**Two-pulley automatic belt tensioner for a compact diesel car**

**Who needs it**
- The engine builder, to keep the six-rib accessory belt tight as it stretches and as loads change.
- Garages, which replace a worn unit whole.

**Must do**
- Hold 300 to 450 N of steady belt tension, and no less than 300 N while following a slackening belt.
- Take up at least 35 mm of belt length.
- Damp the arm's swings.
- Run 4,000 hours at an average pulley speed of 5,000 rev/min.

**Fits**
- Belt: PK profile, 21.4 mm wide, running diameters at least 55 mm. Its middle is 81 mm from the engine's mounting face.
- At mid travel it wraps one pulley by 90° with its back and the other by 180° with its ribs. The free spans pull towards 199° and 289° (anticlockwise, seen from the pulleys).
- Engine: two M8 holes, 48 mm from the swing axis at 95° and 227°. A cross M6 hole runs parallel to the face along 26°, 40.5 mm above it, and passes 41 mm from the axis on the 116° side.
- Pulley middles within 0.2 mm of each other under tension.

**Room and mass**
- 105 mm out from the mounting face; 150 mm round the swing axis in every position.
- At most 1.6 kg.

**Fitting**
- Half-inch square drive, with room for a 40 mm ratchet head.
- At most 125 N on a 400 mm bar. The unit must stand 55 N m about the swing axis at the end of travel.

**Environment**
- Engine bay, -40 to 120 °C, dust and splash.

**Making**
- 150,000 a year. A cheap product: cost decides between sound solutions.
- The maker casts, presses and moulds metal and plastic parts.
- Spring wire is stocked in even millimetre sizes only. Bearings and fasteners are bought in standard sizes.

The designer's answer:

**What the belt asks of the arm**

The belt sets the torque. I choose a 30° swing. The free spans then need a mean lever of at least 35 mm / 0.52 rad = 67 mm to take up the required length.

I put the smooth pulley 47 mm from the pivot and the grooved one 93.5 mm, at right angles to each other. At mid travel the two free spans act 57 and 22 mm from the pivot, 79 mm together. The pulleys' own radii, 33 and 35 mm, supply most of that. Take-up is 79 mm x 0.52 = 41 mm.

The sum of the levers grows from 67 mm at the free stop to 90 mm at the far stop. A spring whose torque grows in the same proportion gives nearly constant tension.

At 400 N, the hub loads are 2 x 400 = 800 N on the grooved pulley and 2 x 400 x sin 45° = 570 N on the smooth one.

**Where the spring goes**

The smooth pulley's rim passes 14 mm from the pivot axis, so no spring housing fits in the belt plane. The space between engine and pulleys is free. A cup there, closed by a cap on the arm, holds a torsion spring round the pivot.

A compression strut at a 50 mm lever would need 700 N over a 26 mm stroke, two more joints and its own protection from dirt. It loses on cost.

**Sizing the spring**

The spring is 6 mm square wire on a 50 mm mean diameter, with 6.75 turns. Its rate is about 0.35 N m per degree (EI/L = 206,000 x 108 / 1,060 N mm per radian, less a little for the rounded edges). With 70° of preload:

- free stop: 24.5 N m / 67 mm = 366 N
- mid travel: 29.8 N m / 79 mm = 377 N
- far stop: 35 N m / 90 mm = 389 N

Bending stress is 35,000 / 36 mm³ = 970 MPa, or about 1,110 MPa with the wire's curvature and rounded edges. Round 6 mm wire would see 35,000 / 21.2 = 1,650 MPa before curvature. Round 8 mm wire is nearly twice as stiff. With the same torque at mid travel it would leave 293 N at the free stop, below the limit.

The wire is cut off plain. Its ends push on flat abutments, which opens the coil and saves bent tangs. The end force is 35 N m / 25 mm = 1,400 N. A wall a quarter turn on takes an equal and opposite push, so the spring puts almost no side load on the pivot.

**Damping that lets the arm return**

Tension must not collapse when the belt slackens. A plain friction disc with 5.5 N m of drag both ways would leave (24.5 - 5.5) / 0.067 = 284 N, which is too little.

I use a band brake instead: a 1.5 mm spring-steel band with a polyamide liner, round a 31 mm drum on the pivot boss. Its hook is clamped between the spring's end and the arm's tab, so it has no backlash. When the belt lifts the arm, the hook pulls the band tighter. On the return it pushes, and the band eases.

The band is rolled 18° tighter than it sits, which gives a bending moment of about 5 N m (206,000 x 7.3 x 0.314 / 94.5). I estimate 5.5 N m of drag on lifting and 2.2 N m on return at a friction of 0.2, still to be tested.

**Keeping the pulleys square**

The belt pulls 81 mm above the mounting face, so the pivot needs a long base. Two bought flanged bushes sit at the ends of a 48 mm boss, with their running faces centred 31.5 mm apart. The free spans pull with 566 N together. The upper bush carries 566 x 67.75 / 31.5 = 1,220 N, or 4.5 MPa on 13.5 x 20 mm.

The 20 mm shaft turns with the arm. Its shoulder sets 0.2 mm of end play, and its tip is riveted over the hub.

The grooved pulley's hub load points towards the pivot and tips that pulley up; the smooth one's points away and tips it down. With level posts I estimate 0.26 mm between the middles from the arm's flex, and 0.03 / 31.5 x 104 = 0.10 mm more from the bushes' nominal play. That makes 0.36 mm, where 0.2 mm is allowed. The grooved pulley's post is therefore cut 0.3 mm lower.

**Pulleys and bearings**

The duty is 1,200 million revolutions. A 6203 bearing, at about 9.5 kN rating, gives (9.5 / 0.8)³ = 1,670 million. A 6202, at about 8 kN, gives 1,000 million and fails.

The belt's back runs on a drawn steel pulley, 66 x 24 mm, with the bearing pressed in and staked. The ribs run on a 70 mm pulley of PA6-GF30, moulded round its bearing, so the six grooves need no cutting.

Each M10 screw clamps a dished cover and the inner ring on a post. The post ends 0.5 mm short of the ring's face, so the screw cannot bottom on it.

**Stops that can be assembled**

The arm is riveted on with the spring slack, then wound through the preload at its final height. A cast stop nose would strike the base's lug on the way. The arm's block therefore clears the lug by 1 mm, and a 6 mm coiled pin is driven through it after winding. The pin reaches 5.5 mm down the lug.

It rests there with 24.5 N m / 37.5 mm = 653 N. At the far stop, 125 N on the bar turns the arm with up to 125 N x 442 mm = 55 N m, which leaves at most 20 N m, or 530 N, for the pin.

**Where the ratchet goes**

A 40 mm ratchet head needs 20 mm round the square's centre. In the beam's root, beside the grooved pulley, a fitted belt's free span would pass about 12 mm from that centre near the free stop. The square therefore sits in a lug on the cap, across the pivot from the grooved pulley. The same span comes closest at the free stop, 27 mm from the centre, less about 3 mm for the belt's ribs.

The lug's underside is 50 mm above the mounting face, so it passes 2 mm over the base's M6 eye during winding. The bar bends the lug's root with up to 125 N x 408 mm = 51 N m. If the cap's 4.5 mm top carried all of that across the lug's 24 mm width, it would see 51,000 / 432 = 118 MPa, below the alloy's yield of about 160 MPa.

The beam's root is broad and cored from below, which keeps the arm stiff.

**Processes and what they ask**

- Base and arm are pressure die cast in A380 aluminium, with walls near 3.5 mm and mostly 1 to 2° of draft. The beam is open underneath. Posts and pivot hole are cut in one set-up, as are drum and bore, because their alignment matters.
- The smooth pulley and covers are pressed from DC01 sheet. The band is stamped from hard strip, with bends of four thicknesses.
- The liner and dust seal are PA6 from two-plate moulds, parted so that they need no slides.
- The shaft is cold headed from 23MnB4; its journal is hardened and ground.
- Bearings, bushes, screws and stop pin are bought.

**Order of assembly**

1. Press the bushes into the base, snap in the seal and drop in the spring.
2. Clip the liner into the band, and spread the band over a cone on to the drum.
3. Insert the shaft from behind, press the arm down to the shoulder and rivet.
4. Wind the arm to mid travel, drive in the stop pin and ease the arm back.
5. Fit pulleys, covers and screws, then add the mounting bolt.

**Check against the brief**

- Steady tension: 366 to 389 N before the damper's drag, where 300 to 450 N is asked, but not shown: the free spans turn as the arm swings. The levers must be reworked with the neighbouring pulleys' places, still to be asked of the engine builder.
- Tension while following: estimated (24.5 - 2.2) / 0.067 = 333 N at the lowest point; to be tested. On sudden lifting the tension briefly reaches about 450 N.
- Take-up: met, 41 mm against 35 mm.
- Damping: to be tested.
- Life: bearing fatigue met by calculation, 1,670 against 1,200 million revolutions; the grease's life at 120 °C has still to be worked out. Liner, band and spring to be tested.
- Belt and running diameters: met, six PK grooves, 66 and 70 mm (at least 55 mm).
- Belt plane and engine holes: met, pulley middles drawn at 81 and 80.7 mm; M8 holes 48 mm out at 95° and 227°, M6 hole along 26°, 40.5 mm up and 41 mm out.
- Pulley alignment: not shown. Nominally it is 0.26 + 0.10 - 0.30 = 0.06 mm between the middles under tension; the tolerances of bushes, journal, posts and bearings must be added up before release. The limit holds as long as flex and play together come to between 0.1 and 0.5 mm; to be measured on a loaded arm.
- Room: met, 93 mm high (limit 105 mm) and 132 mm from the axis to the farthest flange (limit 150 mm).
- Mass: met, 1.41 kg of 1.6 kg.
- Ratchet room: met throughout the swing, with about 24 mm from the square's centre to the nearest span, where a 40 mm head needs 20 mm.
- Release force: estimated (35 + 5.5) / 0.442 = 92 N with the bar pointing straight out from the pivot, 42 mm from the square, and at most (35 + 5.5) / 0.358 = 113 N whichever way it points; to be tested.
- 55 N m at the end of travel: to be tested.
- Temperature, dust and splash: to be tested, above all the plain PA6 liner at 120 °C; it needs a heat-stabilised grade, which isn't in the model yet.
- Cost and 150,000 a year: not costed; tools and cycle times have yet to be priced.

These weak spots stay open:

- The stop has no buffer, so a unit whose arm has snapped back must be inspected or replaced. It needs one unless the engine builder agrees to that; that has still to be asked.
- Liner wear of 0.2 mm costs about a fifth of the drag, by estimate; the drag left after 4,000 hours must be measured.
- The bushes leave only 0.03 mm of nominal play, little room for dirt; if the dust test jams them, the pivot needs a closer seal.
- The even tension belongs to this belt routing; another needs new levers.

design.py (build123d, millimetres) builds the pieces and their assembly, and ends with product, the parts list, where each made piece names the folder of its shop programs. Its other words: bodies: what moves as one, the first standing still; joins: how the copies of a body hold; joints: a tree, each at 0 in the pose drawn; stops: copies that meet at the end of a range; springs: their two ends; order: each copy with the way it comes from, and how far; show: about six seconds of the product at work; stands: false if it is held, hung or bolted down; mounted: what a wall, door or bench holds; set: formed after fitting; hosted: borne by the machine named in part_of; part_of: the larger machine; yearly: how many are made in a year; spec: the ratings, loads, sizes and flows of such a product.

FILE: design.py
"""Two-pulley automatic belt tensioner. The pivot is the z axis, the mounting face is z = 0."""
from functools import cache
from math import acos, asin, atan2, cos, degrees, hypot, radians, sin, tan

from build123d import *


DRAFT, RIB_DRAFT, CORE_DRAFT, WALL = 1, 1.5, 2, 3.5  # die castings
STOCK = 0.5  # on machined faces
MOULD_DRAFT = 0.6  # plastic pieces

# Base
CUP_R, RIM_Z, LUG_Z = 37.5, 34.5, 41
RECESS_R, RECESS_Z, RECESS_RIBS = 31, 1, 3  # each rib runs right across
EAR_AT, EAR_R, EAR_Z, EAR_FLARE = 48, 11.5, 9, 28
EAR_ANGLES, EAR_HOLE = (227, 95), 9  # clearance for M8
LUG_X, WEB_Z = 53, 23
STOP_ANGLE, STOP_SPAN, STOP_R, STOP_Z, TRAVEL = -10, 20, 41.5, LUG_Z + 1, 30  # the stop block clears the lug
PIN_D, PIN_L, PIN_WALL, PIN_AT, PIN_Z = 6, 28, 1.5, 37.5, 35.5  # ISO 8748 stop pin, driven through the block once the spring is wound
CROSS_ANGLE, CROSS_SEAT, CROSS_AT, CROSS_Z = 26, -17.5, 41, 40.5  # axis of the mounting bolt
CROSS_WALL, CROSS_HOLE, CROSS_BOLT_L, EYE_R, EYE_DRAFT = 8, 6.6, 20, 7.5, 5  # lug for the M6 mounting bolt, milled on both faces
DRUM_R, DRUM_Z, DRUM_LEAD, BOSS_Z, BUSH_SEAT_Z = 15.5, 31, 0.5, 53, 5  # the pivot boss; its upper part is the damper's drum
FLOOR_Z, BORE_R, SEAL_Z, SEAL_GROOVE = 5, 33.5, 30, (0.7, 2)  # floor, and the seal's seat

# Arm: the beam lies along its x axis, the tower along its -y axis
ARM_ANGLE = 18
CAP_R, CAP_Z, PARTING_Z, TOP_Z = 34, 38, 61.5, 64.5
SMOOTH_AT, GROOVED_AT = (0, -47), (93.5, 0)
GROOVED_POST = (*GROOVED_AT, -0.3)  # cut lower, so that the pulleys' middles meet under tension
SHIELD_R, SHIELD_Z, SHIELD_T = (17, 18), 69.5, 2.5
TOWER_Y, TOWER_R, TOWER_Z, RIB_Z, WINDOW = -48.5, 9.5, 56.5, 44.5, 17.5
BEAM_END, BEAM_ROOT_W, BEAM_END_W, BEAM_Z, END_R = 92, 20, 15, 47, 7.5
SQUARE, SQUARE_AT, SQUARE_WALL, SQUARE_Z = 12.8, (-42, 5), 5.6, 50  # ISO 1174 socket for a 1/2 inch square drive; its lug passes over the base's bolt lug
ROOT_AT = (36.5, 21.5)  # blind core in the beam's broad root
HUB_TOP, CEILING_Z, CAP_CEILING_Z, CAP_BORE_R, WELL_Z = 66, 61, 60, 30.8, 45
SHOULDER_R, POST_PLAY, THREAD, THREAD_PITCH, BOLT_L, TAP_Z = 12, 0.02, 10, 1.5, 20, 64.5  # M10, tightened to 30 N m

# Pulleys, about the belt plane
BELT_Z = 81
BEARING_BORE, BEARING_D, BEARING_W = 17, 40, 12  # 6203
SMOOTH_R, SMOOTH_W, SHEET, SEAT_TIGHT = 33, 24, 2, 0.03  # the six-rib belt is 21.4 wide
GROOVES, PITCH, GROOVE_ANGLE, GROOVED_R = 6, 3.56, 40, 35  # ISO 9982 profile PK
GROOVED_W, FLANGE_R = 25.2, (38.5, 36.5)
LIP_R, STAKES, STAKE = 18, 6, 0.7  # lips and staked lugs that hold the outer rings
COVER_R, COVER_T, COVER_RISE, COVER_HOLE = 19, 0.8, 2.5, 10.5

# Pivot
SHAFT_D, SHAFT_PLAY, TIP_D, TIP_TIGHT, HEAD_R, HEAD_T, RIVET_R, RIVET_T = 20, 0.03, 16, 0.04, 15, 3, 10, 1.5  # journal f7
BUSH_BORE, BUSH_L, BUSH_FLANGE, BUSH_LEAD, END_PLAY = 23, 16.5, 1.5, 1.5, 0.2  # ISO 3547 flanged bush; the bore's lead-in clears the radius behind its flange
SEAL_R, SEAL_T, SEAL_TOP, BEAD = 30.3, 1.2, 42, 0.5

# Spring, of square wire: 0.35 N m a degree, 25 to 35 N m over the travel, 1110 MPa at most
WIRE, WIRE_EDGE, COIL_R, COIL_PITCH, TURNS, START_ANGLE, PRELOAD = 6, 0.8, 25, 6.5, 6.75, 30, 70

# Damper: it grips with 5 N m; at a friction of 0.2 it drags with 5.5 N m when the belt lifts the arm, and with 2.2 N m on the way back
BAND_T, BAND_Z, BAND_WRAP, BAND_GRIP, PAD_T = 1.5, (33, 59), 305, 18, 1.5  # rolled BAND_GRIP degrees tighter than it sits
HOOK_R, HOOK_FLAT, HOOK_W, HOOK_BLEND, TAB_R = 6, 6, 10, 12, 4  # the hook widens into the band all along its bend
PLUGS, PLUG_D, PLUG_ANGLE, PLUG_PITCH, PLUG_Z, STUD_H, STUD_PLAY = 6, 4.5, -130, 25, 39, 0.8, 0.4

HUB_Z = BOSS_Z + BUSH_FLANGE + END_PLAY
SHAFT_Z = BUSH_SEAT_Z - BUSH_FLANGE
JOURNAL_L, SHAFT_L = HUB_Z - SHAFT_Z, HUB_TOP - SHAFT_Z
SEAT_Z = BELT_Z - BEARING_W / 2
POST_Z = SEAT_Z + BEARING_W - 0.5
SPRING_Z, COIL_OUT = FLOOR_Z + WIRE / 2, COIL_R + WIRE / 2
END_Z, END_ANGLE = SPRING_Z + COIL_PITCH * TURNS, (START_ANGLE - 360 * TURNS) % 360
PIN_ANGLE, PIN_SPAN = STOP_ANGLE + STOP_SPAN / 2, 2 * degrees(asin(PIN_D / 2 / PIN_AT))
BAND_R, PAD_TOP = DRUM_R + PAD_T, BOSS_Z - DRUM_LEAD
HOOK_Y, HOOK_AT = -BAND_T - HOOK_R, hypot(BAND_R + BAND_T + HOOK_R, HOOK_FLAT)  # centre of the hook's bend
HOOK_ANGLE = degrees(asin(HOOK_FLAT / HOOK_AT) - asin(HOOK_Y / HOOK_AT))
HOOK_X = HOOK_AT * cos(asin(HOOK_Y / HOOK_AT))
ON_Z = (Align.CENTER, Align.CENTER, Align.MIN)


def polar(radius, angle):
    return radius * cos(radians(angle)), radius * sin(radians(angle))


def outline(*corners):
    """A closed outline; a third number rounds that corner."""
    with BuildSketch() as sketch:
        Polygon(*[c[:2] for c in corners], align=None)
        for x, y, radius in (c for c in corners if len(c) == 3):
            fillet(sketch.vertices().sort_by_distance((x, y, 0))[0], radius)
    return sketch.sketch


def disc(radius, at=(0, 0)):
    with BuildSketch() as sketch, Locations(at):
        Circle(radius)
    return sketch.sketch


def turned(*corners):
    """An outline in (radius, z), revolved about z."""
    with BuildPart() as part:
        revolve(Plane.XZ * outline(*corners))
    return part.part


def across(plane, *corners, reach=60):
    """An outline on that plane, extruded both ways."""
    with BuildPart() as part:
        extrude(plane * outline(*corners), reach, both=True)
    return part.part


def drafted(plan, z0, z1, angle=DRAFT, at=None):
    """The plan from z0 to z1, narrowing that way; it has its true size at z0, or at 'at'."""
    with BuildPart() as part:
        extrude(Pos(Z=z0) * plan, z1 - z0, dir=(0, 0, 1))
        sides = part.faces() - part.faces().filter_by(Plane.XY)
        draft(sides, Plane.XY.offset(at or z0), angle if z1 > z0 else -angle)
    return part.part


def level(part, z):
    """The edges that lie flat at this height."""
    return part.edges().filter_by(lambda edge: all(abs((edge @ t).Z - z) < 0.01 for t in (0, 0.5, 1)))


def cored(plan, z0, z1, angle=CORE_DRAFT, at=None, radius=1):
    """A drafted pocket whose far end, at z1, is rounded."""
    with BuildPart() as part:
        add(drafted(plan, z0, z1, angle, at))
        fillet(level(part, z1), radius)
    return part.part


def sector(r0, r1, start, span):
    with BuildSketch() as sketch:
        Circle(r1)
        Circle(r0, mode=Mode.SUBTRACT)
        add(outline((0, 0), polar(2 * r1, start), polar(2 * r1, start + span)), mode=Mode.INTERSECT)
        fillet(sketch.vertices().filter_by(lambda v: abs(v.Y) > 0.01), 1)
    return sketch.sketch


def ear_plan(inset=0):
    tip = EAR_AT + (EAR_R - inset) / sin(radians(EAR_FLARE))
    root = (tip - 20) * tan(radians(EAR_FLARE))
    return outline((20, -root), (tip, 0, EAR_R - inset), (20, root))


def eye_plan(inner):
    front, back, outer = CROSS_SEAT - STOCK, CROSS_SEAT + CROSS_WALL + STOCK, CROSS_AT + EYE_R
    return outline((front, inner), (back, inner), (back, outer), (front, outer))


def spring_seat(wall_r):
    """For the end turn that starts on the x axis: the wall that takes its outward push a quarter turn on, and three rests"""
    with BuildPart() as part:
        add(drafted(sector(COIL_OUT, wall_r, -125, 70), -1, SPRING_Z + 4, RIB_DRAFT, at=SPRING_Z - 1))
        for turn in (40, 160, 280):
            rest = outline((COIL_R - 4.5, -1.5, 1), (wall_r, -1.5), (wall_r, 1.5), (COIL_R - 4.5, 1.5, 1))
            top = FLOOR_Z + COIL_PITCH * (turn - 4) / 360
            add(Rot(Z=-turn) * drafted(rest, -1, top, CORE_DRAFT, at=top))
    return part.part


@cache
def base_blocks():
    """Cup with its ears, stop lug, ledge with the second stop, and bolt lug, each drafted down from the parting."""
    with BuildSketch() as cup:
        Circle(CUP_R)
        add([Rot(Z=angle) * ear_plan() for angle in EAR_ANGLES])
        fillet(cup.vertices().filter_by(lambda v: Vector(v).length < EAR_AT and abs(v.Y) > 1), 10)
    front = 0.2 - CUP_R
    plans = [
        cup.sketch,
        outline((0, front), (LUG_X, front, 2), (LUG_X, LUG_X * tan(radians(STOP_ANGLE)), 2), (0, 0)),
        sector(BORE_R, STOP_R + 1, STOP_ANGLE - 5, 2 + 2 * STOP_SPAN + TRAVEL),
    ]
    return [*(drafted(plan, LUG_Z, -STOCK) for plan in plans), Rot(Z=CROSS_ANGLE) * drafted(eye_plan(24), LUG_Z, FLOOR_Z, EYE_DRAFT)]


def ear_scoop():
    """What is taken from above an ear along x; it leaves a gusset on each side."""
    with BuildSketch() as floor:
        add(ear_plan(WALL + 0.7))
        Circle(CUP_R + 0.2, mode=Mode.SUBTRACT)
        fillet(floor.vertices().group_by(Axis.X)[0], 2)
    with BuildPart() as part:
        add(drafted(floor.sketch, LUG_Z, EAR_Z, RIB_DRAFT, at=EAR_Z))
        add(across(Plane.XZ, (20, LUG_Z), (45, EAR_Z, 7), (70, EAR_Z), (70, LUG_Z), reach=30))
        add(turned((0, EAR_Z), (CUP_R + 1.6, EAR_Z), (CUP_R + 0.4, EAR_Z + 1, 2), (CUP_R - 0.05, RIM_Z + 0.05, 1.3), (0, RIM_Z + 0.05)), mode=Mode.SUBTRACT)
    return part.part


def stop_lug():
    """The hollow stop lug on its tangent web; a rib backs the place that the arm strikes."""
    slant = across(Plane.XZ, (LUG_X - 20, WEB_Z - 9.5), (LUG_X + 1, WEB_Z + 11.5), (70, WEB_Z + 11.5), (70, WEB_Z - 9.5))
    with BuildPart() as pocket:
        with BuildSketch() as plan:
            add(outline((14, WALL - CUP_R), (LUG_X - WALL, WALL - CUP_R), (LUG_X - WALL, -14), (14, -7.5)))
            Circle(CUP_R, mode=Mode.SUBTRACT)
            with Locations((STOP_R - 0.5, 0)):
                Rectangle(WALL, 100, mode=Mode.SUBTRACT)
            fillet(plan.vertices(), 1.5)
        add([cored(face, LUG_Z, WEB_Z + WALL, radius=0.8) for face in plan.faces()])
        add(Pos(-5, 0) * slant, mode=Mode.SUBTRACT)
    with BuildPart() as part:
        add(base_blocks()[1])
        add([slant, under_web()], mode=Mode.SUBTRACT)
        fillet(rim(part, lambda face: face.normal_at().Z < -0.06).filter_by(lambda e: e.center().X > 1 and e.center().Y < -30), 1)
        add(across(Plane.XZ, (-1, RIM_Z), (28, RIM_Z, 6), (39, LUG_Z, 10), (60, LUG_Z), (60, 50), (-1, 50)), mode=Mode.SUBTRACT)
        add(pocket.part, mode=Mode.SUBTRACT)
    return part.part


def under_web(z=WEB_Z):
    return turned((0, -1), (70, -1), (70, z), (CUP_R - 0.7, z, 3), (CUP_R - 0.9, 15), (0, 15))


@cache
def base_casting():
    cup, _, ledge, bolt_lug = base_blocks()
    track = cored(sector(BORE_R - 3, STOP_R + 4, PIN_ANGLE - PIN_SPAN / 2, PIN_SPAN + TRAVEL), LUG_Z + 1, RIM_Z, DRAFT, at=PIN_Z, radius=0.8)
    core, boss = BUSH_BORE / 2 - STOCK, DRUM_R + STOCK
    under_lug = turned((0, -1), (60, -1), (60, 36), (33, 9), (0, 9))
    with BuildPart() as bolt_eye:
        add(drafted(eye_plan(CROSS_AT - EYE_R - 2), LUG_Z, CROSS_Z + EYE_R, EYE_DRAFT))
        fillet(level(bolt_eye, CROSS_Z + EYE_R).filter_by(Axis.X), 6.5)
        add(drafted(eye_plan(24), WEB_Z, LUG_Z, at=LUG_Z) & (Rot(Z=-CROSS_ANGLE) * cup))  # its foot on the rim
    room = turned((0, BOSS_Z + STOCK), (boss, BOSS_Z + STOCK), (boss + 1, 11, 3), (COIL_R - 4, FLOOR_Z, 2), (COIL_R + 4, FLOOR_Z, 2),
                  (BORE_R - 1.1, FLOOR_Z + 5, 2), (BORE_R - 0.3, RIM_Z), (CUP_R - 2, RIM_Z), (CUP_R - 1.8, LUG_Z), (CUP_R + 1.5, 60), (0, 60))
    abutment = outline((14, 0), (BORE_R + 1, 0), (BORE_R, 8), (14, 8))  # the cut end of the wire lies flat on it
    with BuildPart() as recess:
        add(turned((20, -1), (21, RECESS_Z, 1), (RECESS_R - 1, RECESS_Z, 1), (RECESS_R, -1)))
        with PolarLocations(0, RECESS_RIBS, 15):
            add(across(Plane.YZ, (-1, -1), (1, -1), (2, 2), (-2, 2)), mode=Mode.SUBTRACT)
    with BuildPart() as part:
        add(cup)
        fillet(level(part, -STOCK), 1.5)
        split(bisect_by=Plane.XY.offset(RIM_Z), keep=Keep.BOTTOM)
        add([Rot(Z=angle) * ear_scoop() for angle in EAR_ANGLES], mode=Mode.SUBTRACT)
        add([stop_lug(), ledge - [track, under_web(WEB_Z + 4)], bolt_lug - under_lug, Rot(Z=CROSS_ANGLE) * bolt_eye.part])
        Cylinder(COIL_R, BOSS_Z + 1, align=ON_Z)
        with Locations(Rot(Z=START_ANGLE)):
            add(room - [spring_seat(BORE_R + 1), drafted(abutment, 2, SPRING_Z + 2.5, at=FLOOR_Z)], mode=Mode.SUBTRACT)
        add(recess.part, mode=Mode.SUBTRACT)
        add(turned((0, -1), (HEAD_R + 0.3, -1), (HEAD_R, BUSH_SEAT_Z - STOCK, 1), (core, BUSH_SEAT_Z - STOCK), (core - 0.8, 28, 1.5), (0, 28)), mode=Mode.SUBTRACT)
        add(cored(disc(core), BOSS_Z + STOCK, 29.5), mode=Mode.SUBTRACT)
        for angle in EAR_ANGLES:
            add(cored(disc(EAR_HOLE / 2 - 0.3, polar(EAR_AT, angle)), EAR_Z, 1.5, 3), mode=Mode.SUBTRACT)
            add(cored(sector(BORE_R, CUP_R + 1, angle - 25, 50), -1, EAR_Z - 4, 4), mode=Mode.SUBTRACT)
    return part.part


def make_base():
    bore, mouth, (deep, wide) = BUSH_BORE / 2, BUSH_BORE / 2 + BUSH_LEAD, SEAL_GROOVE
    with BuildPart() as part:
        add(base_casting())
        split(bisect_by=Plane.XY, keep=Keep.TOP)
        add(turned((0, -1), (HEAD_R + 0.5, -1), (HEAD_R + 0.5, BUSH_SEAT_Z), (mouth, BUSH_SEAT_Z), (bore, BUSH_SEAT_Z + BUSH_LEAD),
                   (bore, BOSS_Z - BUSH_LEAD), (mouth, BOSS_Z), (DRUM_R - DRUM_LEAD, BOSS_Z), (DRUM_R, BOSS_Z - DRUM_LEAD), (DRUM_R, DRUM_Z),
                   (20, DRUM_Z), (20, 60), (0, 60)), mode=Mode.SUBTRACT)
        add(turned((25, SEAL_Z), (BORE_R + deep, SEAL_Z), (BORE_R + deep, SEAL_Z + wide), (BORE_R, SEAL_Z + wide), (BORE_R, 36), (25, 36)), mode=Mode.SUBTRACT)
        with Locations(*[polar(EAR_AT, angle) for angle in EAR_ANGLES]):
            Cylinder(EAR_HOLE / 2, EAR_Z + 1, align=ON_Z, mode=Mode.SUBTRACT)
        with Locations(cross_bolt):
            Cylinder(CROSS_HOLE / 2, 2 * CROSS_WALL + 2, mode=Mode.SUBTRACT)
            with Locations((2, 0, 1), (2, 0, -CROSS_WALL - 1)):
                Box(2 * (CROSS_Z + 2 - RIM_Z) - 0.4, 24, 2, mode=Mode.SUBTRACT)
    return part.part


def pedestals():
    """The round, flared bodies under the two posts."""
    top = SHIELD_Z + SHIELD_T
    return [Pos(at) * turned((0, PARTING_Z), (r + 5, PARTING_Z), (r + 0.3, TOP_Z + 0.5, 4), (r, top, 1), (0, top))
            for at, r in zip((SMOOTH_AT, GROOVED_AT), SHIELD_R)]


def cap_plan():
    """The cap with the lug round the square."""
    (x, y), half = SQUARE_AT, SQUARE / 2 + SQUARE_WALL
    with BuildSketch() as plan:
        Circle(CAP_R)
        add(outline((-20, y - half), (-20, y + half), (x - half, y + half, SQUARE_WALL), (x - half, y - half, SQUARE_WALL)))
        for side in (-half, half):
            fillet(plan.vertices().sort_by_distance((-31, y + side, 0))[0], 2.5)
    return plan.sketch


def arm_plan(cap):
    left, corner = Vector(-13.5, TOWER_Y), Vector(ROOT_AT) + Vector(1, 1) * (SQUARE / 2 + SQUARE_WALL)
    tangent = degrees(atan2(left.Y, left.X) - acos(CAP_R / left.length))
    with BuildSketch() as plan:
        add(cap)
        add(outline((0, 0), polar(CAP_R, tangent), (left.X, left.Y, 3), (15.5, TOWER_Y, 3), (28.5, -BEAM_ROOT_W - 0.5, 6),
                    (BEAM_END, -BEAM_END_W, 3), (BEAM_END, BEAM_END_W, 3), (20, BEAM_ROOT_W + 1)))
        add([disc(TOWER_R, SMOOTH_AT), disc(END_R, GROOVED_AT)])
        add(outline((-10, CAP_R + 0.5, 4), (10, CAP_R + 0.5, 4), (17, CAP_R - 8), (-17, CAP_R - 8)))  # gate pad
        add(outline((corner.X, 10), (corner.X, corner.Y, SQUARE_WALL), (24, corner.Y, SQUARE_WALL), (10, 10)))  # the beam's broad root
        for x, y in ((TOWER_R, TOWER_Y), (BEAM_END, END_R), (BEAM_END, -END_R), (-TOWER_R, TOWER_Y), (20, 28), (corner.X, 19), (13, CAP_R - 3), (-13, CAP_R - 3)):
            fillet(plan.vertices().sort_by_distance((x, y, 0))[0], 2.5)
    return plan.sketch


def rim(part, chosen):
    """The edges between the drafted sides and the faces chosen."""
    sides = part.faces().filter_by(lambda face: abs(face.normal_at().Z) < 0.06)
    return sides.edges() & (part.faces() - sides).filter_by(chosen).edges()


def arm_body():
    """Cap, tower and beam, with their undersides shaped."""
    cap = cap_plan()
    plan, top_plan = arm_plan(disc(CAP_R)), arm_plan(cap)  # the lug is shallower than the rest
    with BuildPart() as top:
        add(drafted(top_plan, PARTING_Z, TOP_Z, CORE_DRAFT))
        fillet(level(top, TOP_Z), 2.7)
    with BuildPart() as towers:
        add(drafted(plan, SHIELD_Z, PARTING_Z, at=PARTING_Z))
        with Locations((30, 0, SHIELD_Z)):
            Box(200, 150, 5, align=ON_Z)
        fillet(level(towers, SHIELD_Z).filter_by(lambda e: e.length < 140), 2)
        add(Part() + pedestals(), mode=Mode.INTERSECT)
    with BuildPart() as window:
        add(drafted(outline((-WINDOW, -20), (WINDOW, -20), (WINDOW, -50), (-WINDOW, -50)), 40, TOWER_Z, CORE_DRAFT, at=RIB_Z))
        add(drafted(disc(CAP_R - 0.2), PARTING_Z, 39), mode=Mode.SUBTRACT)
        fillet(window.edges().filter_by(lambda e: e.center().Y > -35 and e.center().Z > 41), 2.5)
    with BuildPart() as rib:
        add(drafted(outline((-2.2, -31), (2.2, -31), (2.2, -42), (-2.2, -42)), TOWER_Z + 2, 40))
        add(across(Plane.YZ, (-30, 39), (-30, BEAM_Z), (-36, BEAM_Z, 2), (-37.5, 53, 8), (-42, TOWER_Z + 2.5), (-50, TOWER_Z + 2.5), (-50, 39)), mode=Mode.SUBTRACT)
        fillet(rib.edges().filter_by(lambda e: abs(e.center().X) > 1 and e.center().Y < -32 and e.center().Z < TOWER_Z + 1.9), 1.5)
    with BuildPart() as part:
        add(drafted(plan, PARTING_Z, RIB_Z))
        add(Rot(Z=-10) * across(Plane.XZ, (30, 40), (30, RIB_Z), (33, RIB_Z, 4), (38, BEAM_Z, 4), (54, BEAM_Z, 20), (95, TOWER_Z + 1.5), (110, TOWER_Z + 1.5), (110, 40)), mode=Mode.SUBTRACT)
        add(across(Plane.YZ, (-28, 40), (-28, RIB_Z), (-33.5, RIB_Z, 3), (-40.5, TOWER_Z, 3), (-60, TOWER_Z), (-60, 40), reach=30), mode=Mode.SUBTRACT)
        fillet(rim(part, lambda face: face.normal_at().Z < 0), 1.2)
        add(window.part, mode=Mode.SUBTRACT)
        add(drafted(disc(CAP_R + 0.1), PARTING_Z, CAP_Z))
        fillet(level(part, CAP_Z), 0.8)
        bare = part.part
        add(rib.part)
        fillet(new_edges(bare, rib.part, combined=part.part), 1.5)
        add([top.part, towers.part, cored(cap, PARTING_Z, SQUARE_Z, DRAFT)])
        add(drafted(disc(END_R - 0.5, GROOVED_AT), PARTING_Z, TOWER_Z, CORE_DRAFT))
    return part.part

def arm_pockets():
    # Hollows under the beam and in both pedestals
    end, tip = BEAM_END - WALL, BEAM_END_W - WALL + 0.3
    (x, y), half = ROOT_AT, SQUARE / 2 + SQUARE_WALL
    with BuildSketch() as beam:
        add(outline((20, -4.5), (STOP_R, -4.5), (STOP_R, -15.8), (end, -tip), (end, tip), (x + half, 15), (x + half, y - half), (20, y - half)))
        add([disc(CAP_R), disc(END_R, GROOVED_AT)], mode=Mode.SUBTRACT)
        fillet(beam.vertices(), 1.8)
    with BuildSketch() as head:
        add(outline((70, -9.5), (end - 1.5, -9.5), (end - 1.5, 9.5), (70, 9.5)))
        add(disc(SHIELD_R[1] - 3, GROOVED_AT), mode=Mode.INTERSECT)
        add(disc(END_R + 0.6, GROOVED_AT), mode=Mode.SUBTRACT)
        fillet(head.vertices(), 1.4)
    with BuildSketch() as tower:
        add(outline((3, -33), (8, -33), (12.5, -42), (11.5, -45.5), (3, -45.5)))
        add([disc(CAP_R + 0.5), disc(END_R + 0.3, SMOOTH_AT)], mode=Mode.SUBTRACT)
        fillet(tower.vertices(), 1.3)
    side = cored(tower.sketch, TOWER_Z - 3, SHIELD_Z - 0.5, at=TOWER_Z, radius=0.7)
    return [cored(beam.sketch, 42, CEILING_Z, at=BEAM_Z), cored(head.sketch, CEILING_Z - 2, SHIELD_Z - 0.5, 3, radius=0.7), side, side.mirror(Plane.YZ)]


def arm_wells():
    # From above, these core the stop pin's hole and the corner of the beam's root
    return [cored(disc(PIN_D / 2 - 0.3, pin_at), TOP_Z + 1, WELL_Z, RIB_DRAFT), cored(disc(2.3, (25.3, 25)), TOP_Z + 1, 52)]

def arm_seat():
    # In the cap: the seat of the upper end turn, and the tab that the wire's end drives through the damper's hook
    with BuildSketch() as tab, Locations((CAP_R, -BAND_T - TAB_R)):
        SlotCenterToCenter(2 * (CAP_R - HOOK_X), 2 * TAB_R)
    with BuildPart() as part:
        add(Pos(Z=SPRING_Z + END_Z) * Rot(X=180) * spring_seat(CAP_R))
        add(drafted(tab.sketch, CAP_CEILING_Z + 1, END_Z - 2.5, RIB_DRAFT, at=BAND_Z[1]))
    return Rot(Z=END_ANGLE - ARM_ANGLE) * part.part


@cache
def arm_casting():
    bare = turned((0, 30), (CAP_BORE_R + 0.2, 30), (CAP_BORE_R - 0.6, CAP_CEILING_Z, 2), (HEAD_R + 0.3, CAP_CEILING_Z, 2), (HEAD_R, HUB_Z - STOCK), (0, HUB_Z - STOCK))
    seat = arm_seat()
    with BuildPart() as room:
        add(bare - seat)
        fillet(new_edges(bare, seat, combined=room.part), 0.5)
    with BuildSketch() as square:
        RectangleRounded(SQUARE - 0.4, SQUARE - 0.4, 1.6)
    with BuildPart() as part:
        add(arm_body())
        add([room.part, *arm_pockets()], mode=Mode.SUBTRACT)
        add(drafted(sector(CAP_R - 1.5, STOP_R, STOP_ANGLE - ARM_ANGLE, STOP_SPAN) + disc(PIN_D / 2 + 2.5, pin_at), BEAM_Z + 2, STOP_Z, at=LUG_Z))
        fillet(level(part, STOP_Z).sort_by_distance((0, 0, STOP_Z))[0], 0.8)
        add(turned((0, TOP_Z - 1), (HEAD_R + 0.5, TOP_Z - 1), (HEAD_R - 2, HUB_TOP, 2), (0, HUB_TOP)))
        with Locations(SMOOTH_AT, GROOVED_POST):
            add(turned((0, SHIELD_Z), (SHOULDER_R + 0.3, SHIELD_Z), (SHOULDER_R, SEAT_Z + STOCK), (9.2, SEAT_Z + STOCK), (8.8, POST_Z), (0, POST_Z)))
            add(turned((0, TOWER_Z - 1.5), (4.1, TOWER_Z - 1.5), (3.3, SHIELD_Z), (4.1, POST_Z), (0, POST_Z)), mode=Mode.SUBTRACT)
        add([*arm_wells(), cored(disc(TIP_D / 2 - 0.4), HUB_Z - STOCK, CEILING_Z)], mode=Mode.SUBTRACT)
        add([cored(Pos(at) * square.sketch, RIB_Z, CEILING_Z, RIB_DRAFT) for at in (SQUARE_AT, ROOT_AT)], mode=Mode.SUBTRACT)
    return part.part


def make_arm():
    with BuildPart() as part:
        add(arm_casting())
        with Locations(SMOOTH_AT, GROOVED_POST):
            r = (BEARING_BORE - POST_PLAY) / 2
            add(turned((r, SEAT_Z), (14, SEAT_Z), (14, 90), (r - 0.5, 90), (r - 0.5, POST_Z), (r, POST_Z - 0.5)), mode=Mode.SUBTRACT)
            Cylinder((THREAD - THREAD_PITCH) / 2, 200, mode=Mode.SUBTRACT)
            add(turned((0, TAP_Z), (THREAD / 2, TAP_Z), (THREAD / 2, 90), (0, 90)), mode=Mode.SUBTRACT)
        Cylinder(HEAD_R + 1, HUB_Z, align=ON_Z, mode=Mode.SUBTRACT)
        Cylinder(TIP_D / 2, 200, mode=Mode.SUBTRACT)
        with Locations(pin_at):
            Cylinder(PIN_D / 2, 200, mode=Mode.SUBTRACT)
        with Locations(SQUARE_AT):
            Box(SQUARE, SQUARE, 200, mode=Mode.SUBTRACT)
    return part.part


def pulley_skin(inset, hole_r=LIP_R - 1, rim_z=-SMOOTH_W / 2):
    """The drawn shell's upper face, or with inset its lower one, from the rim to the centre hole."""
    top, seat, lip = SMOOTH_W / 2 + 0.7 - inset, BEARING_D / 2 - 0.3 + inset, 0.3 - BEARING_W / 2 - inset
    face = SMOOTH_R + STOCK - inset
    return [(face, rim_z), (face, top, 3 - inset), (seat, top, 5 - inset), (seat, lip, 1 + inset), (hole_r, lip)]


def smooth_blank():
    """Seat, front and running face are turned, which takes off nearly all of the drawing radius."""
    top, seat, lip = SMOOTH_W / 2, (BEARING_D - SEAT_TIGHT) / 2, -BEARING_W / 2
    with BuildPart() as part:
        add(turned(*pulley_skin(0), *reversed(pulley_skin(SHEET))))
        add(turned((0, lip), (seat, lip, 0.2), (seat, top), (SMOOTH_R, top), (SMOOTH_R, -15), (40, -15), (40, 15), (0, 15)), mode=Mode.SUBTRACT)
    return part.part


def make_smooth_pulley():
    seat = (BEARING_D - SEAT_TIGHT) / 2
    with BuildPart() as part:
        add(smooth_blank())
        with Locations((0, 0, BEARING_W / 2)), PolarLocations(seat, STAKES):
            Box(2 * STAKE, 3, 1, align=ON_Z)
        with Locations((0, 0, BEARING_W / 2 + 1)), PolarLocations(seat, STAKES):  # the notches that the lugs are pushed out of
            Box(0.6, 3, 3, align=ON_Z, mode=Mode.SUBTRACT)
    return part.part


def make_grooved_pulley():
    half, flank, seat = GROOVED_W / 2, tan(radians(GROOVE_ANGLE / 2)), BEARING_D / 2
    tip = GROOVED_R + 0.7
    root = tip - PITCH / 2 / flank
    last = (GROOVES - 1) * PITCH / 2
    grooves = [(root, k * PITCH / 2 - last, 0.4) if k % 2 == 0 else (tip, k * PITCH / 2 - last, 0.35) for k in range(2 * GROOVES - 1)]
    low, high = FLANGE_R
    side = [(29.6, half), (29, 1.5, 1), (seat + 3.2, 1.5, 1), (seat + 3, 7.8, 1), (LIP_R, 7.8), (LIP_R - 0.1, BEARING_W / 2), (seat, BEARING_W / 2)]
    with BuildPart() as part:
        add(turned((low, -half), (low, -last - (low - root) * flank), *grooves, (high, last + (high - root) * flank), (high, half),
                   *side, *[(r, -z, *rest) for r, z, *rest in reversed(side)]))
        rib = across(Plane.XZ, (seat + 2, -6.5), (30, -10.5), (30, 10.5), (seat + 2, 6.5), reach=2)
        plan = outline((seat, -0.9), (32, -0.9), (32, 0.9), (seat, 0.9))
        with PolarLocations(0, 18):  # ribs
            add(rib & (drafted(plan, 0, half) + drafted(plan, 0, -half)))
    return part.part


def cover_skin(lift, hole_r=COVER_HOLE / 2, rim_r=COVER_R):
    """The cover's lower face, or with lift its upper one, from the hole to the rim."""
    foot = SHOULDER_R - 0.1 - lift * tan(radians(15))
    return [(hole_r, lift), (foot, lift, 2.8 - lift), (foot + COVER_RISE / tan(radians(30)), COVER_RISE + lift, 2 + lift), (rim_r, COVER_RISE + lift)]


def make_dust_cover():
    with BuildPart() as part:
        add(turned(*cover_skin(0), *reversed(cover_skin(COVER_T))))
    return part.part


def shaft_skin(stock=0):
    """The shaft's outline from its head over the shoulder to the top of the hub; stock is left on the ground faces."""
    journal, tip = (SHAFT_D - SHAFT_PLAY) / 2 + stock, (TIP_D + TIP_TIGHT) / 2  # the knurled tip is drawn plain
    shoulder, edge, root = JOURNAL_L + stock, 0.4 + 2 * stock, 0.3
    return [(0, -HEAD_T), (HEAD_R - 0.4, -HEAD_T), (HEAD_R, 0.4 - HEAD_T), (HEAD_R, -0.4), (HEAD_R - 0.4 - stock, stock), (journal + root, stock),
            (journal, stock + root), (journal, shoulder - edge), (journal - edge, shoulder), (tip, shoulder), (tip, SHAFT_L)]


def make_pivot_shaft():
    """The hub is pressed down to the shoulder, which sets the end play, and the tip is riveted over it."""
    rivet = [(RIVET_R, SHAFT_L), (RIVET_R, SHAFT_L + RIVET_T, 1), (0, SHAFT_L + RIVET_T)]
    with BuildPart() as part:
        add(turned(*shaft_skin(), *rivet))
    return part.part


def make_pivot_bush():
    with BuildPart() as part:
        Cylinder(HEAD_R, BUSH_FLANGE, align=(Align.CENTER, Align.CENTER, Align.MAX))
        Cylinder(BUSH_BORE / 2 + 0.02, BUSH_L - BUSH_FLANGE, align=ON_Z)
        fillet(level(part, 0).sort_by(SortBy.RADIUS)[0], BUSH_LEAD)
        Hole(SHAFT_D / 2)
        fillet(level(part, -BUSH_FLANGE).sort_by(SortBy.RADIUS)[0], BUSH_LEAD + BUSH_FLANGE)
    return part.part


def make_spring():
    """Left-handed, with plain cut ends; the arm unwinds it. The lower end lies on the x axis."""
    with BuildPart() as part:
        with BuildLine():
            coil = Helix(COIL_PITCH, COIL_PITCH * TURNS, COIL_R, lefthand=True)  # free, the preload's extra wrap makes it 1.3 mm longer: it holds the arm up with 27 N
        with BuildSketch(Plane.XZ), Locations((COIL_R, 0)):
            RectangleRounded(WIRE, WIRE, WIRE_EDGE)
        sweep(path=coil, is_frenet=True)
    return part.part


def plugs(d):
    """The band's holes, or the pad's studs. They lie close together, so that they also meet in the free band."""
    with BuildPart() as part, PolarLocations(BAND_R, PLUGS, PLUG_ANGLE, -PLUGS * PLUG_PITCH), Locations((0, 0, PLUG_Z)):
        Cylinder(d / 2, 2.1 * BAND_T, rotation=(0, 90, 0))
    return part.part


def make_damping_shoe():
    """A spring band round the drum. Its hook is clamped between the wire's end and the arm's tab, so it has no backlash."""
    (low, top), middle = BAND_Z, BAND_R + BAND_T / 2
    under_hook = across(Plane.YZ.offset(COIL_R), (0, low), (0, top - HOOK_W, HOOK_BLEND), (20, top - HOOK_W), (20, low), reach=10)
    with BuildPart() as part:
        with BuildSketch(Plane.XY.offset(top)):
            with BuildLine():
                ring = CenterArc((0, 0), middle, -HOOK_ANGLE - BAND_WRAP, BAND_WRAP)
                flat = PolarLine(ring @ 1, HOOK_FLAT, 90 - HOOK_ANGLE)
                bend = JernArc(flat @ 1, flat % 1, HOOK_R + BAND_T / 2, HOOK_ANGLE - 90)
                PolarLine(bend @ 1, COIL_OUT - HOOK_X, 0)
            trace(line_width=BAND_T)
        extrude(amount=low - top)
        add([Rot(Z=-HOOK_ANGLE) * under_hook, plugs(PLUG_D)], mode=Mode.SUBTRACT)
    return part.part


def pad_back():
    """The pad's outer face from its lower edge up; it is drafted both ways from the studs."""
    return [(BAND_R - abs(z - PLUG_Z) * tan(radians(MOULD_DRAFT)), z) for z in (BAND_Z[0], PLUG_Z, PAD_TOP)]


def make_friction_pad():
    """An open clip-in liner: squeezed, it slides into the band, and its studs spring out into the holes."""
    low, root, tip = BAND_Z[0], BAND_R - 0.5, BAND_R + STUD_H
    mouth = DRUM_R + (PAD_TOP - low) * tan(radians(MOULD_DRAFT))
    gap = outline((0, 0), polar(30, -HOOK_ANGLE - 2), polar(30, 2 - HOOK_ANGLE - BAND_WRAP))
    with BuildPart() as part:
        add(turned((DRUM_R, PAD_TOP), (mouth, low), *pad_back()))
        add(drafted(gap, low, PAD_TOP, at=PAD_TOP), mode=Mode.SUBTRACT)
        add(plugs(PLUG_D - STUD_PLAY) & turned((root, PLUG_Z - 3), (tip - 0.1, PLUG_Z - 3), (tip, PLUG_Z), (tip - 0.1, PLUG_Z + 3), (root, PLUG_Z + 3)))
    return part.part


def make_stop_pin():
    """A coiled spring pin, drawn as a tube; it grips in a drilled hole."""
    with BuildPart() as part:
        Cylinder(PIN_D / 2 + 0.02, PIN_L, align=ON_Z)
        chamfer(part.edges().filter_by(GeomType.CIRCLE), 0.4)
        Hole(PIN_D / 2 - PIN_WALL)
    return part.part


def make_dust_seal():
    """Its bead snaps into the groove in the base. Its collar stands 4 mm up inside the cap and touches nothing: a labyrinth."""
    wide, web, top, inner = SEAL_GROOVE[1], RIM_Z + 0.5 - SEAL_Z, SEAL_TOP - SEAL_Z, SEAL_R - SEAL_T
    with BuildPart() as part:
        add(turned((BORE_R - SEAL_T, 0), (BORE_R - 0.2, 0), (BORE_R + BEAD, wide - 0.5), (BORE_R + BEAD, wide), (BORE_R, wide), (BORE_R, web, 1),
                   (SEAL_R, web, 0.5), (SEAL_R - 0.1, top), (inner, top), (inner + 0.1, web - SEAL_T, 0.5), (BORE_R - SEAL_T - 0.1, web - SEAL_T, 0.5)))
    return part.part


def make_inner_ring():
    with BuildPart() as part:
        Cylinder(12.2, BEARING_W, align=ON_Z)
        Hole(BEARING_BORE / 2)
    return part.part


def make_outer_ring():
    with BuildPart() as part:
        Cylinder(BEARING_D / 2, BEARING_W, align=ON_Z)
        chamfer(part.edges().filter_by(GeomType.CIRCLE), 0.3)
        Hole(12.45)
    return part.part


def shank(d, length):
    return turned((0, 0), (d / 2, 0), (d / 2, 0.6 - length), (d / 2 - 0.6, -length), (0, -length))


def make_pulley_bolt():
    flange, head, key = 21.9, 5.5, 6  # ISO 7380-2; the flange bears over the inner ring
    with BuildPart() as part:
        add([shank(THREAD, BOLT_L), turned((0, 0), (flange / 2, 0), (flange / 2, 2, 1), (8.2, 2), (5.5, head, 4), (0, head))])
        with BuildSketch(Plane.XY.offset(head)):
            RegularPolygon(key / 2, 6, major_radius=False)
        extrude(amount=-3.2, mode=Mode.SUBTRACT)
    return part.part


def make_mounting_bolt():
    flats, head, flange = 10, 6.5, 14  # DIN 6921
    with BuildPart() as part:
        with BuildSketch():
            RegularPolygon(flats / 2, 6, major_radius=False)
        extrude(amount=head)
        add(turned((0, 0), (flats, 0), (flats, head - flats / 2 * tan(radians(30))), (flats / 2, head), (0, head)), mode=Mode.INTERSECT)
        add([shank(6, CROSS_BOLT_L), turned((0, 0), (flange / 2, 0), (flange / 2, 1.1), (4.5, 2.1), (0, 2.1))])
    return part.part


arm = Rot(Z=ARM_ANGLE)
smooth, grooved = posts = [arm * Pos(at) for at in (SMOOTH_AT, GROOVED_POST)]
pin_at = polar(PIN_AT, PIN_ANGLE - ARM_ANGLE)
cross_bolt = Rot(Z=CROSS_ANGLE) * Pos(CROSS_SEAT, CROSS_AT, CROSS_Z) * Rot(Y=-90)

if __name__ == "__main__":
    bush, cover, bolt = make_pivot_bush(), make_dust_cover(), make_pulley_bolt()
    inner_ring, outer_ring = make_inner_ring(), make_outer_ring()
    assembly = Compound(children=[
        Location() * make_base(),  # Base-1
        Pos(Z=BUSH_SEAT_Z) * bush,  # Pivot bush-1
        Pos(Z=BOSS_Z) * Rot(X=180) * bush,  # Pivot bush-2
        Rot(Z=START_ANGLE) * Pos(Z=SPRING_Z) * make_spring(),  # Torsion spring-1
        Rot(Z=END_ANGLE) * make_damping_shoe(),  # Damping shoe-1
        Rot(Z=END_ANGLE) * make_friction_pad(),  # Friction pad-1
        Pos(Z=SEAL_Z) * make_dust_seal(),  # Dust seal-1
        arm * make_arm(),  # Arm-1
        Pos(Z=SHAFT_Z) * make_pivot_shaft(),  # Pivot shaft-1
        arm * Pos(*pin_at, PIN_Z) * make_stop_pin(),  # Stop pin-1
        smooth * Pos(Z=BELT_Z) * make_smooth_pulley(),  # Smooth pulley-1
        grooved * Pos(Z=BELT_Z) * make_grooved_pulley(),  # Grooved pulley-1
        *[post * Pos(Z=SEAT_Z) * inner_ring for post in posts],  # Bearing inner ring
        *[post * Pos(Z=SEAT_Z) * outer_ring for post in posts],  # Bearing outer ring
        *[post * Pos(Z=SEAT_Z + BEARING_W) * cover for post in posts],  # Dust cover
        *[post * Pos(Z=SEAT_Z + BEARING_W + COVER_T) * bolt for post in posts],  # Pulley bolt
        cross_bolt * make_mounting_bolt(),  # Mounting bolt-1
    ])

UP, DOWN = [0, 0, 1], [0, 0, -1]
# At mid travel the belt wraps the smooth pulley by 90 degrees, crosses over and doubles back round the grooved one.
# Its lever about the pivot grows with the spring's torque, from 67 to 90 mm, so the tension stays within 365 to 390 N.
PEAK_TENSION, SMOOTH_WRAP, GROOVED_WRAP = 400, 90, 180
centres = Vector(GROOVED_AT) - Vector(SMOOTH_AT)
SPAN_ANGLE = ARM_ANGLE + degrees(atan2(centres.Y, centres.X) - asin((SMOOTH_R + GROOVED_R) / centres.length))


def hub_load(copy, post, wrap, side):
    return {"on": copy, "newtons": round(2 * PEAK_TENSION * sin(radians(wrap / 2)), -1), "way": [*polar(side, SPAN_ANGLE + 90 + wrap / 2), 0],
            "at": list((post * Pos(Z=BELT_Z)).position)}


product = {
    "name": "Two-pulley belt tensioner",
    "yearly": 150000,
    "pieces": {
        "Base": {"folder": "base", "material": "aluminium A380", "finish": "cast aluminium"},
        "Arm": {"folder": "arm", "material": "aluminium A380", "finish": "cast aluminium"},
        "Smooth pulley": {"folder": "smooth_pulley", "material": "steel DC01", "finish": "black paint", "set": True},
        "Grooved pulley": {"folder": "grooved_pulley", "material": "PA6-GF30", "finish": "black plastic"},
        "Torsion spring": {"folder": "spring", "material": "spring steel", "finish": "blackened steel"},
        "Damping shoe": {"folder": "damping_shoe", "material": "spring steel", "finish": "zinc steel"},
        "Friction pad": {"folder": "friction_pad", "material": "PA6", "finish": "white plastic"},
        "Dust seal": {"folder": "dust_seal", "material": "PA6", "finish": "black plastic"},
        "Pivot bush": {"bought": "flanged plain bearing ISO 3547 20x23x16.5, PTFE-lined steel", "material": "steel", "finish": "zinc steel", "grams": 15},
        "Pivot shaft": {"folder": "pivot_shaft", "material": "bolt steel 23MnB4", "finish": "zinc steel", "set": True},
        "Stop pin": {"bought": f"coiled spring pin ISO 8748 {PIN_D}x{PIN_L}, heavy duty", "material": "spring steel", "finish": "zinc steel", "grams": 4},
        "Dust cover": {"folder": "dust_cover", "material": "steel DC01", "finish": "zinc steel"},
        "Bearing inner ring": {"bought": "BEARING 6203"},  # sealed both sides, clearance C3
        "Bearing outer ring": {"bought": "BEARING 6203"},
        "Pulley bolt": {"bought": "button head flange screw ISO 7380-2 M10x20, class 010.9, with locking patch", "material": "steel", "finish": "zinc steel", "grams": 20,
                        "threads": [{"male": True, "d": THREAD, "pitch": THREAD_PITCH, "from": [0, 0, 0], "to": [0, 0, -BOLT_L]}]},
        "Mounting bolt": {"bought": "hexagon flange bolt DIN 6921 M6x20, class 8.8", "material": "steel", "finish": "zinc steel", "grams": 8, "hosted": True,
                          "threads": [{"male": True, "d": 6, "pitch": 1, "from": [0, 0, 0], "to": [0, 0, -CROSS_BOLT_L]}]},
    },
    "bodies": {
        "base": ["Base-1"],
        "arm": ["Arm-1", "Pivot shaft-1", "Stop pin-1", "Damping shoe-1", "Friction pad-1",
                *[f"{name}-{n}" for name in ("Bearing inner ring", "Dust cover", "Pulley bolt") for n in (1, 2)]],
        "smooth pulley": ["Smooth pulley-1", "Bearing outer ring-1"],
        "grooved pulley": ["Grooved pulley-1", "Bearing outer ring-2"],
    },
    "joins": [
        ["Pivot bush-1", "Base-1", "press"], ["Pivot bush-2", "Base-1", "press"],
        ["Pivot shaft-1", "Arm-1", "press"], ["Pivot shaft-1", "Arm-1", "stake"], ["Stop pin-1", "Arm-1", "press"],
        ["Friction pad-1", "Damping shoe-1", "snap"], ["Dust seal-1", "Base-1", "snap"],
        ["Bearing outer ring-1", "Smooth pulley-1", "press"], ["Smooth pulley-1", "Bearing outer ring-1", "stake"],
        ["Grooved pulley-1", "Bearing outer ring-2", "overmould"],
    ],
    "joints": [
        {"name": "swing", "type": "hinge", "on": "base", "moves": "arm", "at": [0, 0, RIM_Z], "axis": UP, "range": [0, TRAVEL]},
        {"name": "smooth", "type": "hinge", "on": "arm", "moves": "smooth pulley", "at": list((smooth * Pos(Z=BELT_Z)).position), "axis": UP},
        {"name": "grooved", "type": "hinge", "on": "arm", "moves": "grooved pulley", "at": list((grooved * Pos(Z=BELT_Z)).position), "axis": UP},
    ],
    "stops": [{"joint": "swing", "at": at, "between": ["Stop pin-1", "Base-1"]} for at in (0, TRAVEL)],
    "springs": [{"copy": "Torsion spring-1", "from": ["base", [*polar(COIL_R, START_ANGLE), SPRING_Z]], "to": ["arm", [*polar(COIL_R, END_ANGLE), END_Z]]}],

    "order": [
        {"put": ["Base-1"]},
        {"put": ["Pivot bush-1"], "from": DOWN, "travel": 25},
        {"put": ["Pivot bush-2"], "from": UP, "travel": 25},
        {"put": ["Dust seal-1"], "from": UP, "travel": 30},
        {"put": ["Torsion spring-1"], "from": UP, "travel": 55},
        {"group": "damper", "steps": [{"put": ["Damping shoe-1"]}, {"put": ["Friction pad-1"], "from": DOWN, "travel": 30}]},  # squeezed, and clipped in
        {"put": ["@damper"], "from": UP, "travel": 30},  # spread over a cone
        {"put": ["Pivot shaft-1"], "from": DOWN, "travel": 75},
        {"put": ["Arm-1"], "from": UP, "travel": 40},  # pressed home and riveted with the spring slack, then wound through the preload over the lug
        {"put": ["Stop pin-1"], "from": UP, "travel": 35},  # driven in while the arm is held at mid travel
        {"group": "smooth", "steps": [{"put": ["Smooth pulley-1"]}, {"put": ["Bearing outer ring-1", "Bearing inner ring-1"], "from": UP, "travel": 25}]},
        {"put": ["@smooth"], "from": UP, "travel": 25},
        {"group": "grooved", "steps": [{"put": ["Bearing outer ring-2", "Bearing inner ring-2"]}, {"put": ["Grooved pulley-1"], "from": UP, "travel": 25}]},  # moulded round the bearing
        {"put": ["@grooved"], "from": UP, "travel": 25},
        {"put": ["Dust cover-1", "Dust cover-2"], "from": UP, "travel": 15},
        {"put": ["Pulley bolt-1", "Pulley bolt-2"], "from": UP, "travel": 35},
        {"put": ["Mounting bolt-1"], "from": [*polar(-1, CROSS_ANGLE), 0], "travel": 25},
    ],
    "show": [
        {"move": {"swing": TRAVEL}, "seconds": 1.5},
        {"move": {"swing": 14}, "seconds": 0.8},
        *[{"move": {"swing": at, "smooth": 540 * n, "grooved": -510 * n}, "seconds": 0.8, "steady": True} for n, at in enumerate((19, 11, 17, 14), 1)],
        {"move": {"swing": 0}, "seconds": 0.8},
    ],
    "spec": {
        "size": [183, 145, 93],
        "grams": 1410,
        "loads": [hub_load("Grooved pulley-1", grooved, GROOVED_WRAP, 1), hub_load("Smooth pulley-1", smooth, SMOOTH_WRAP, -1),
                  {"joint": "swing", "newton_metres": 55}],
    },
    "stands": False,
    "mounted": ["Base-1"],
    "part_of": "engine",
}
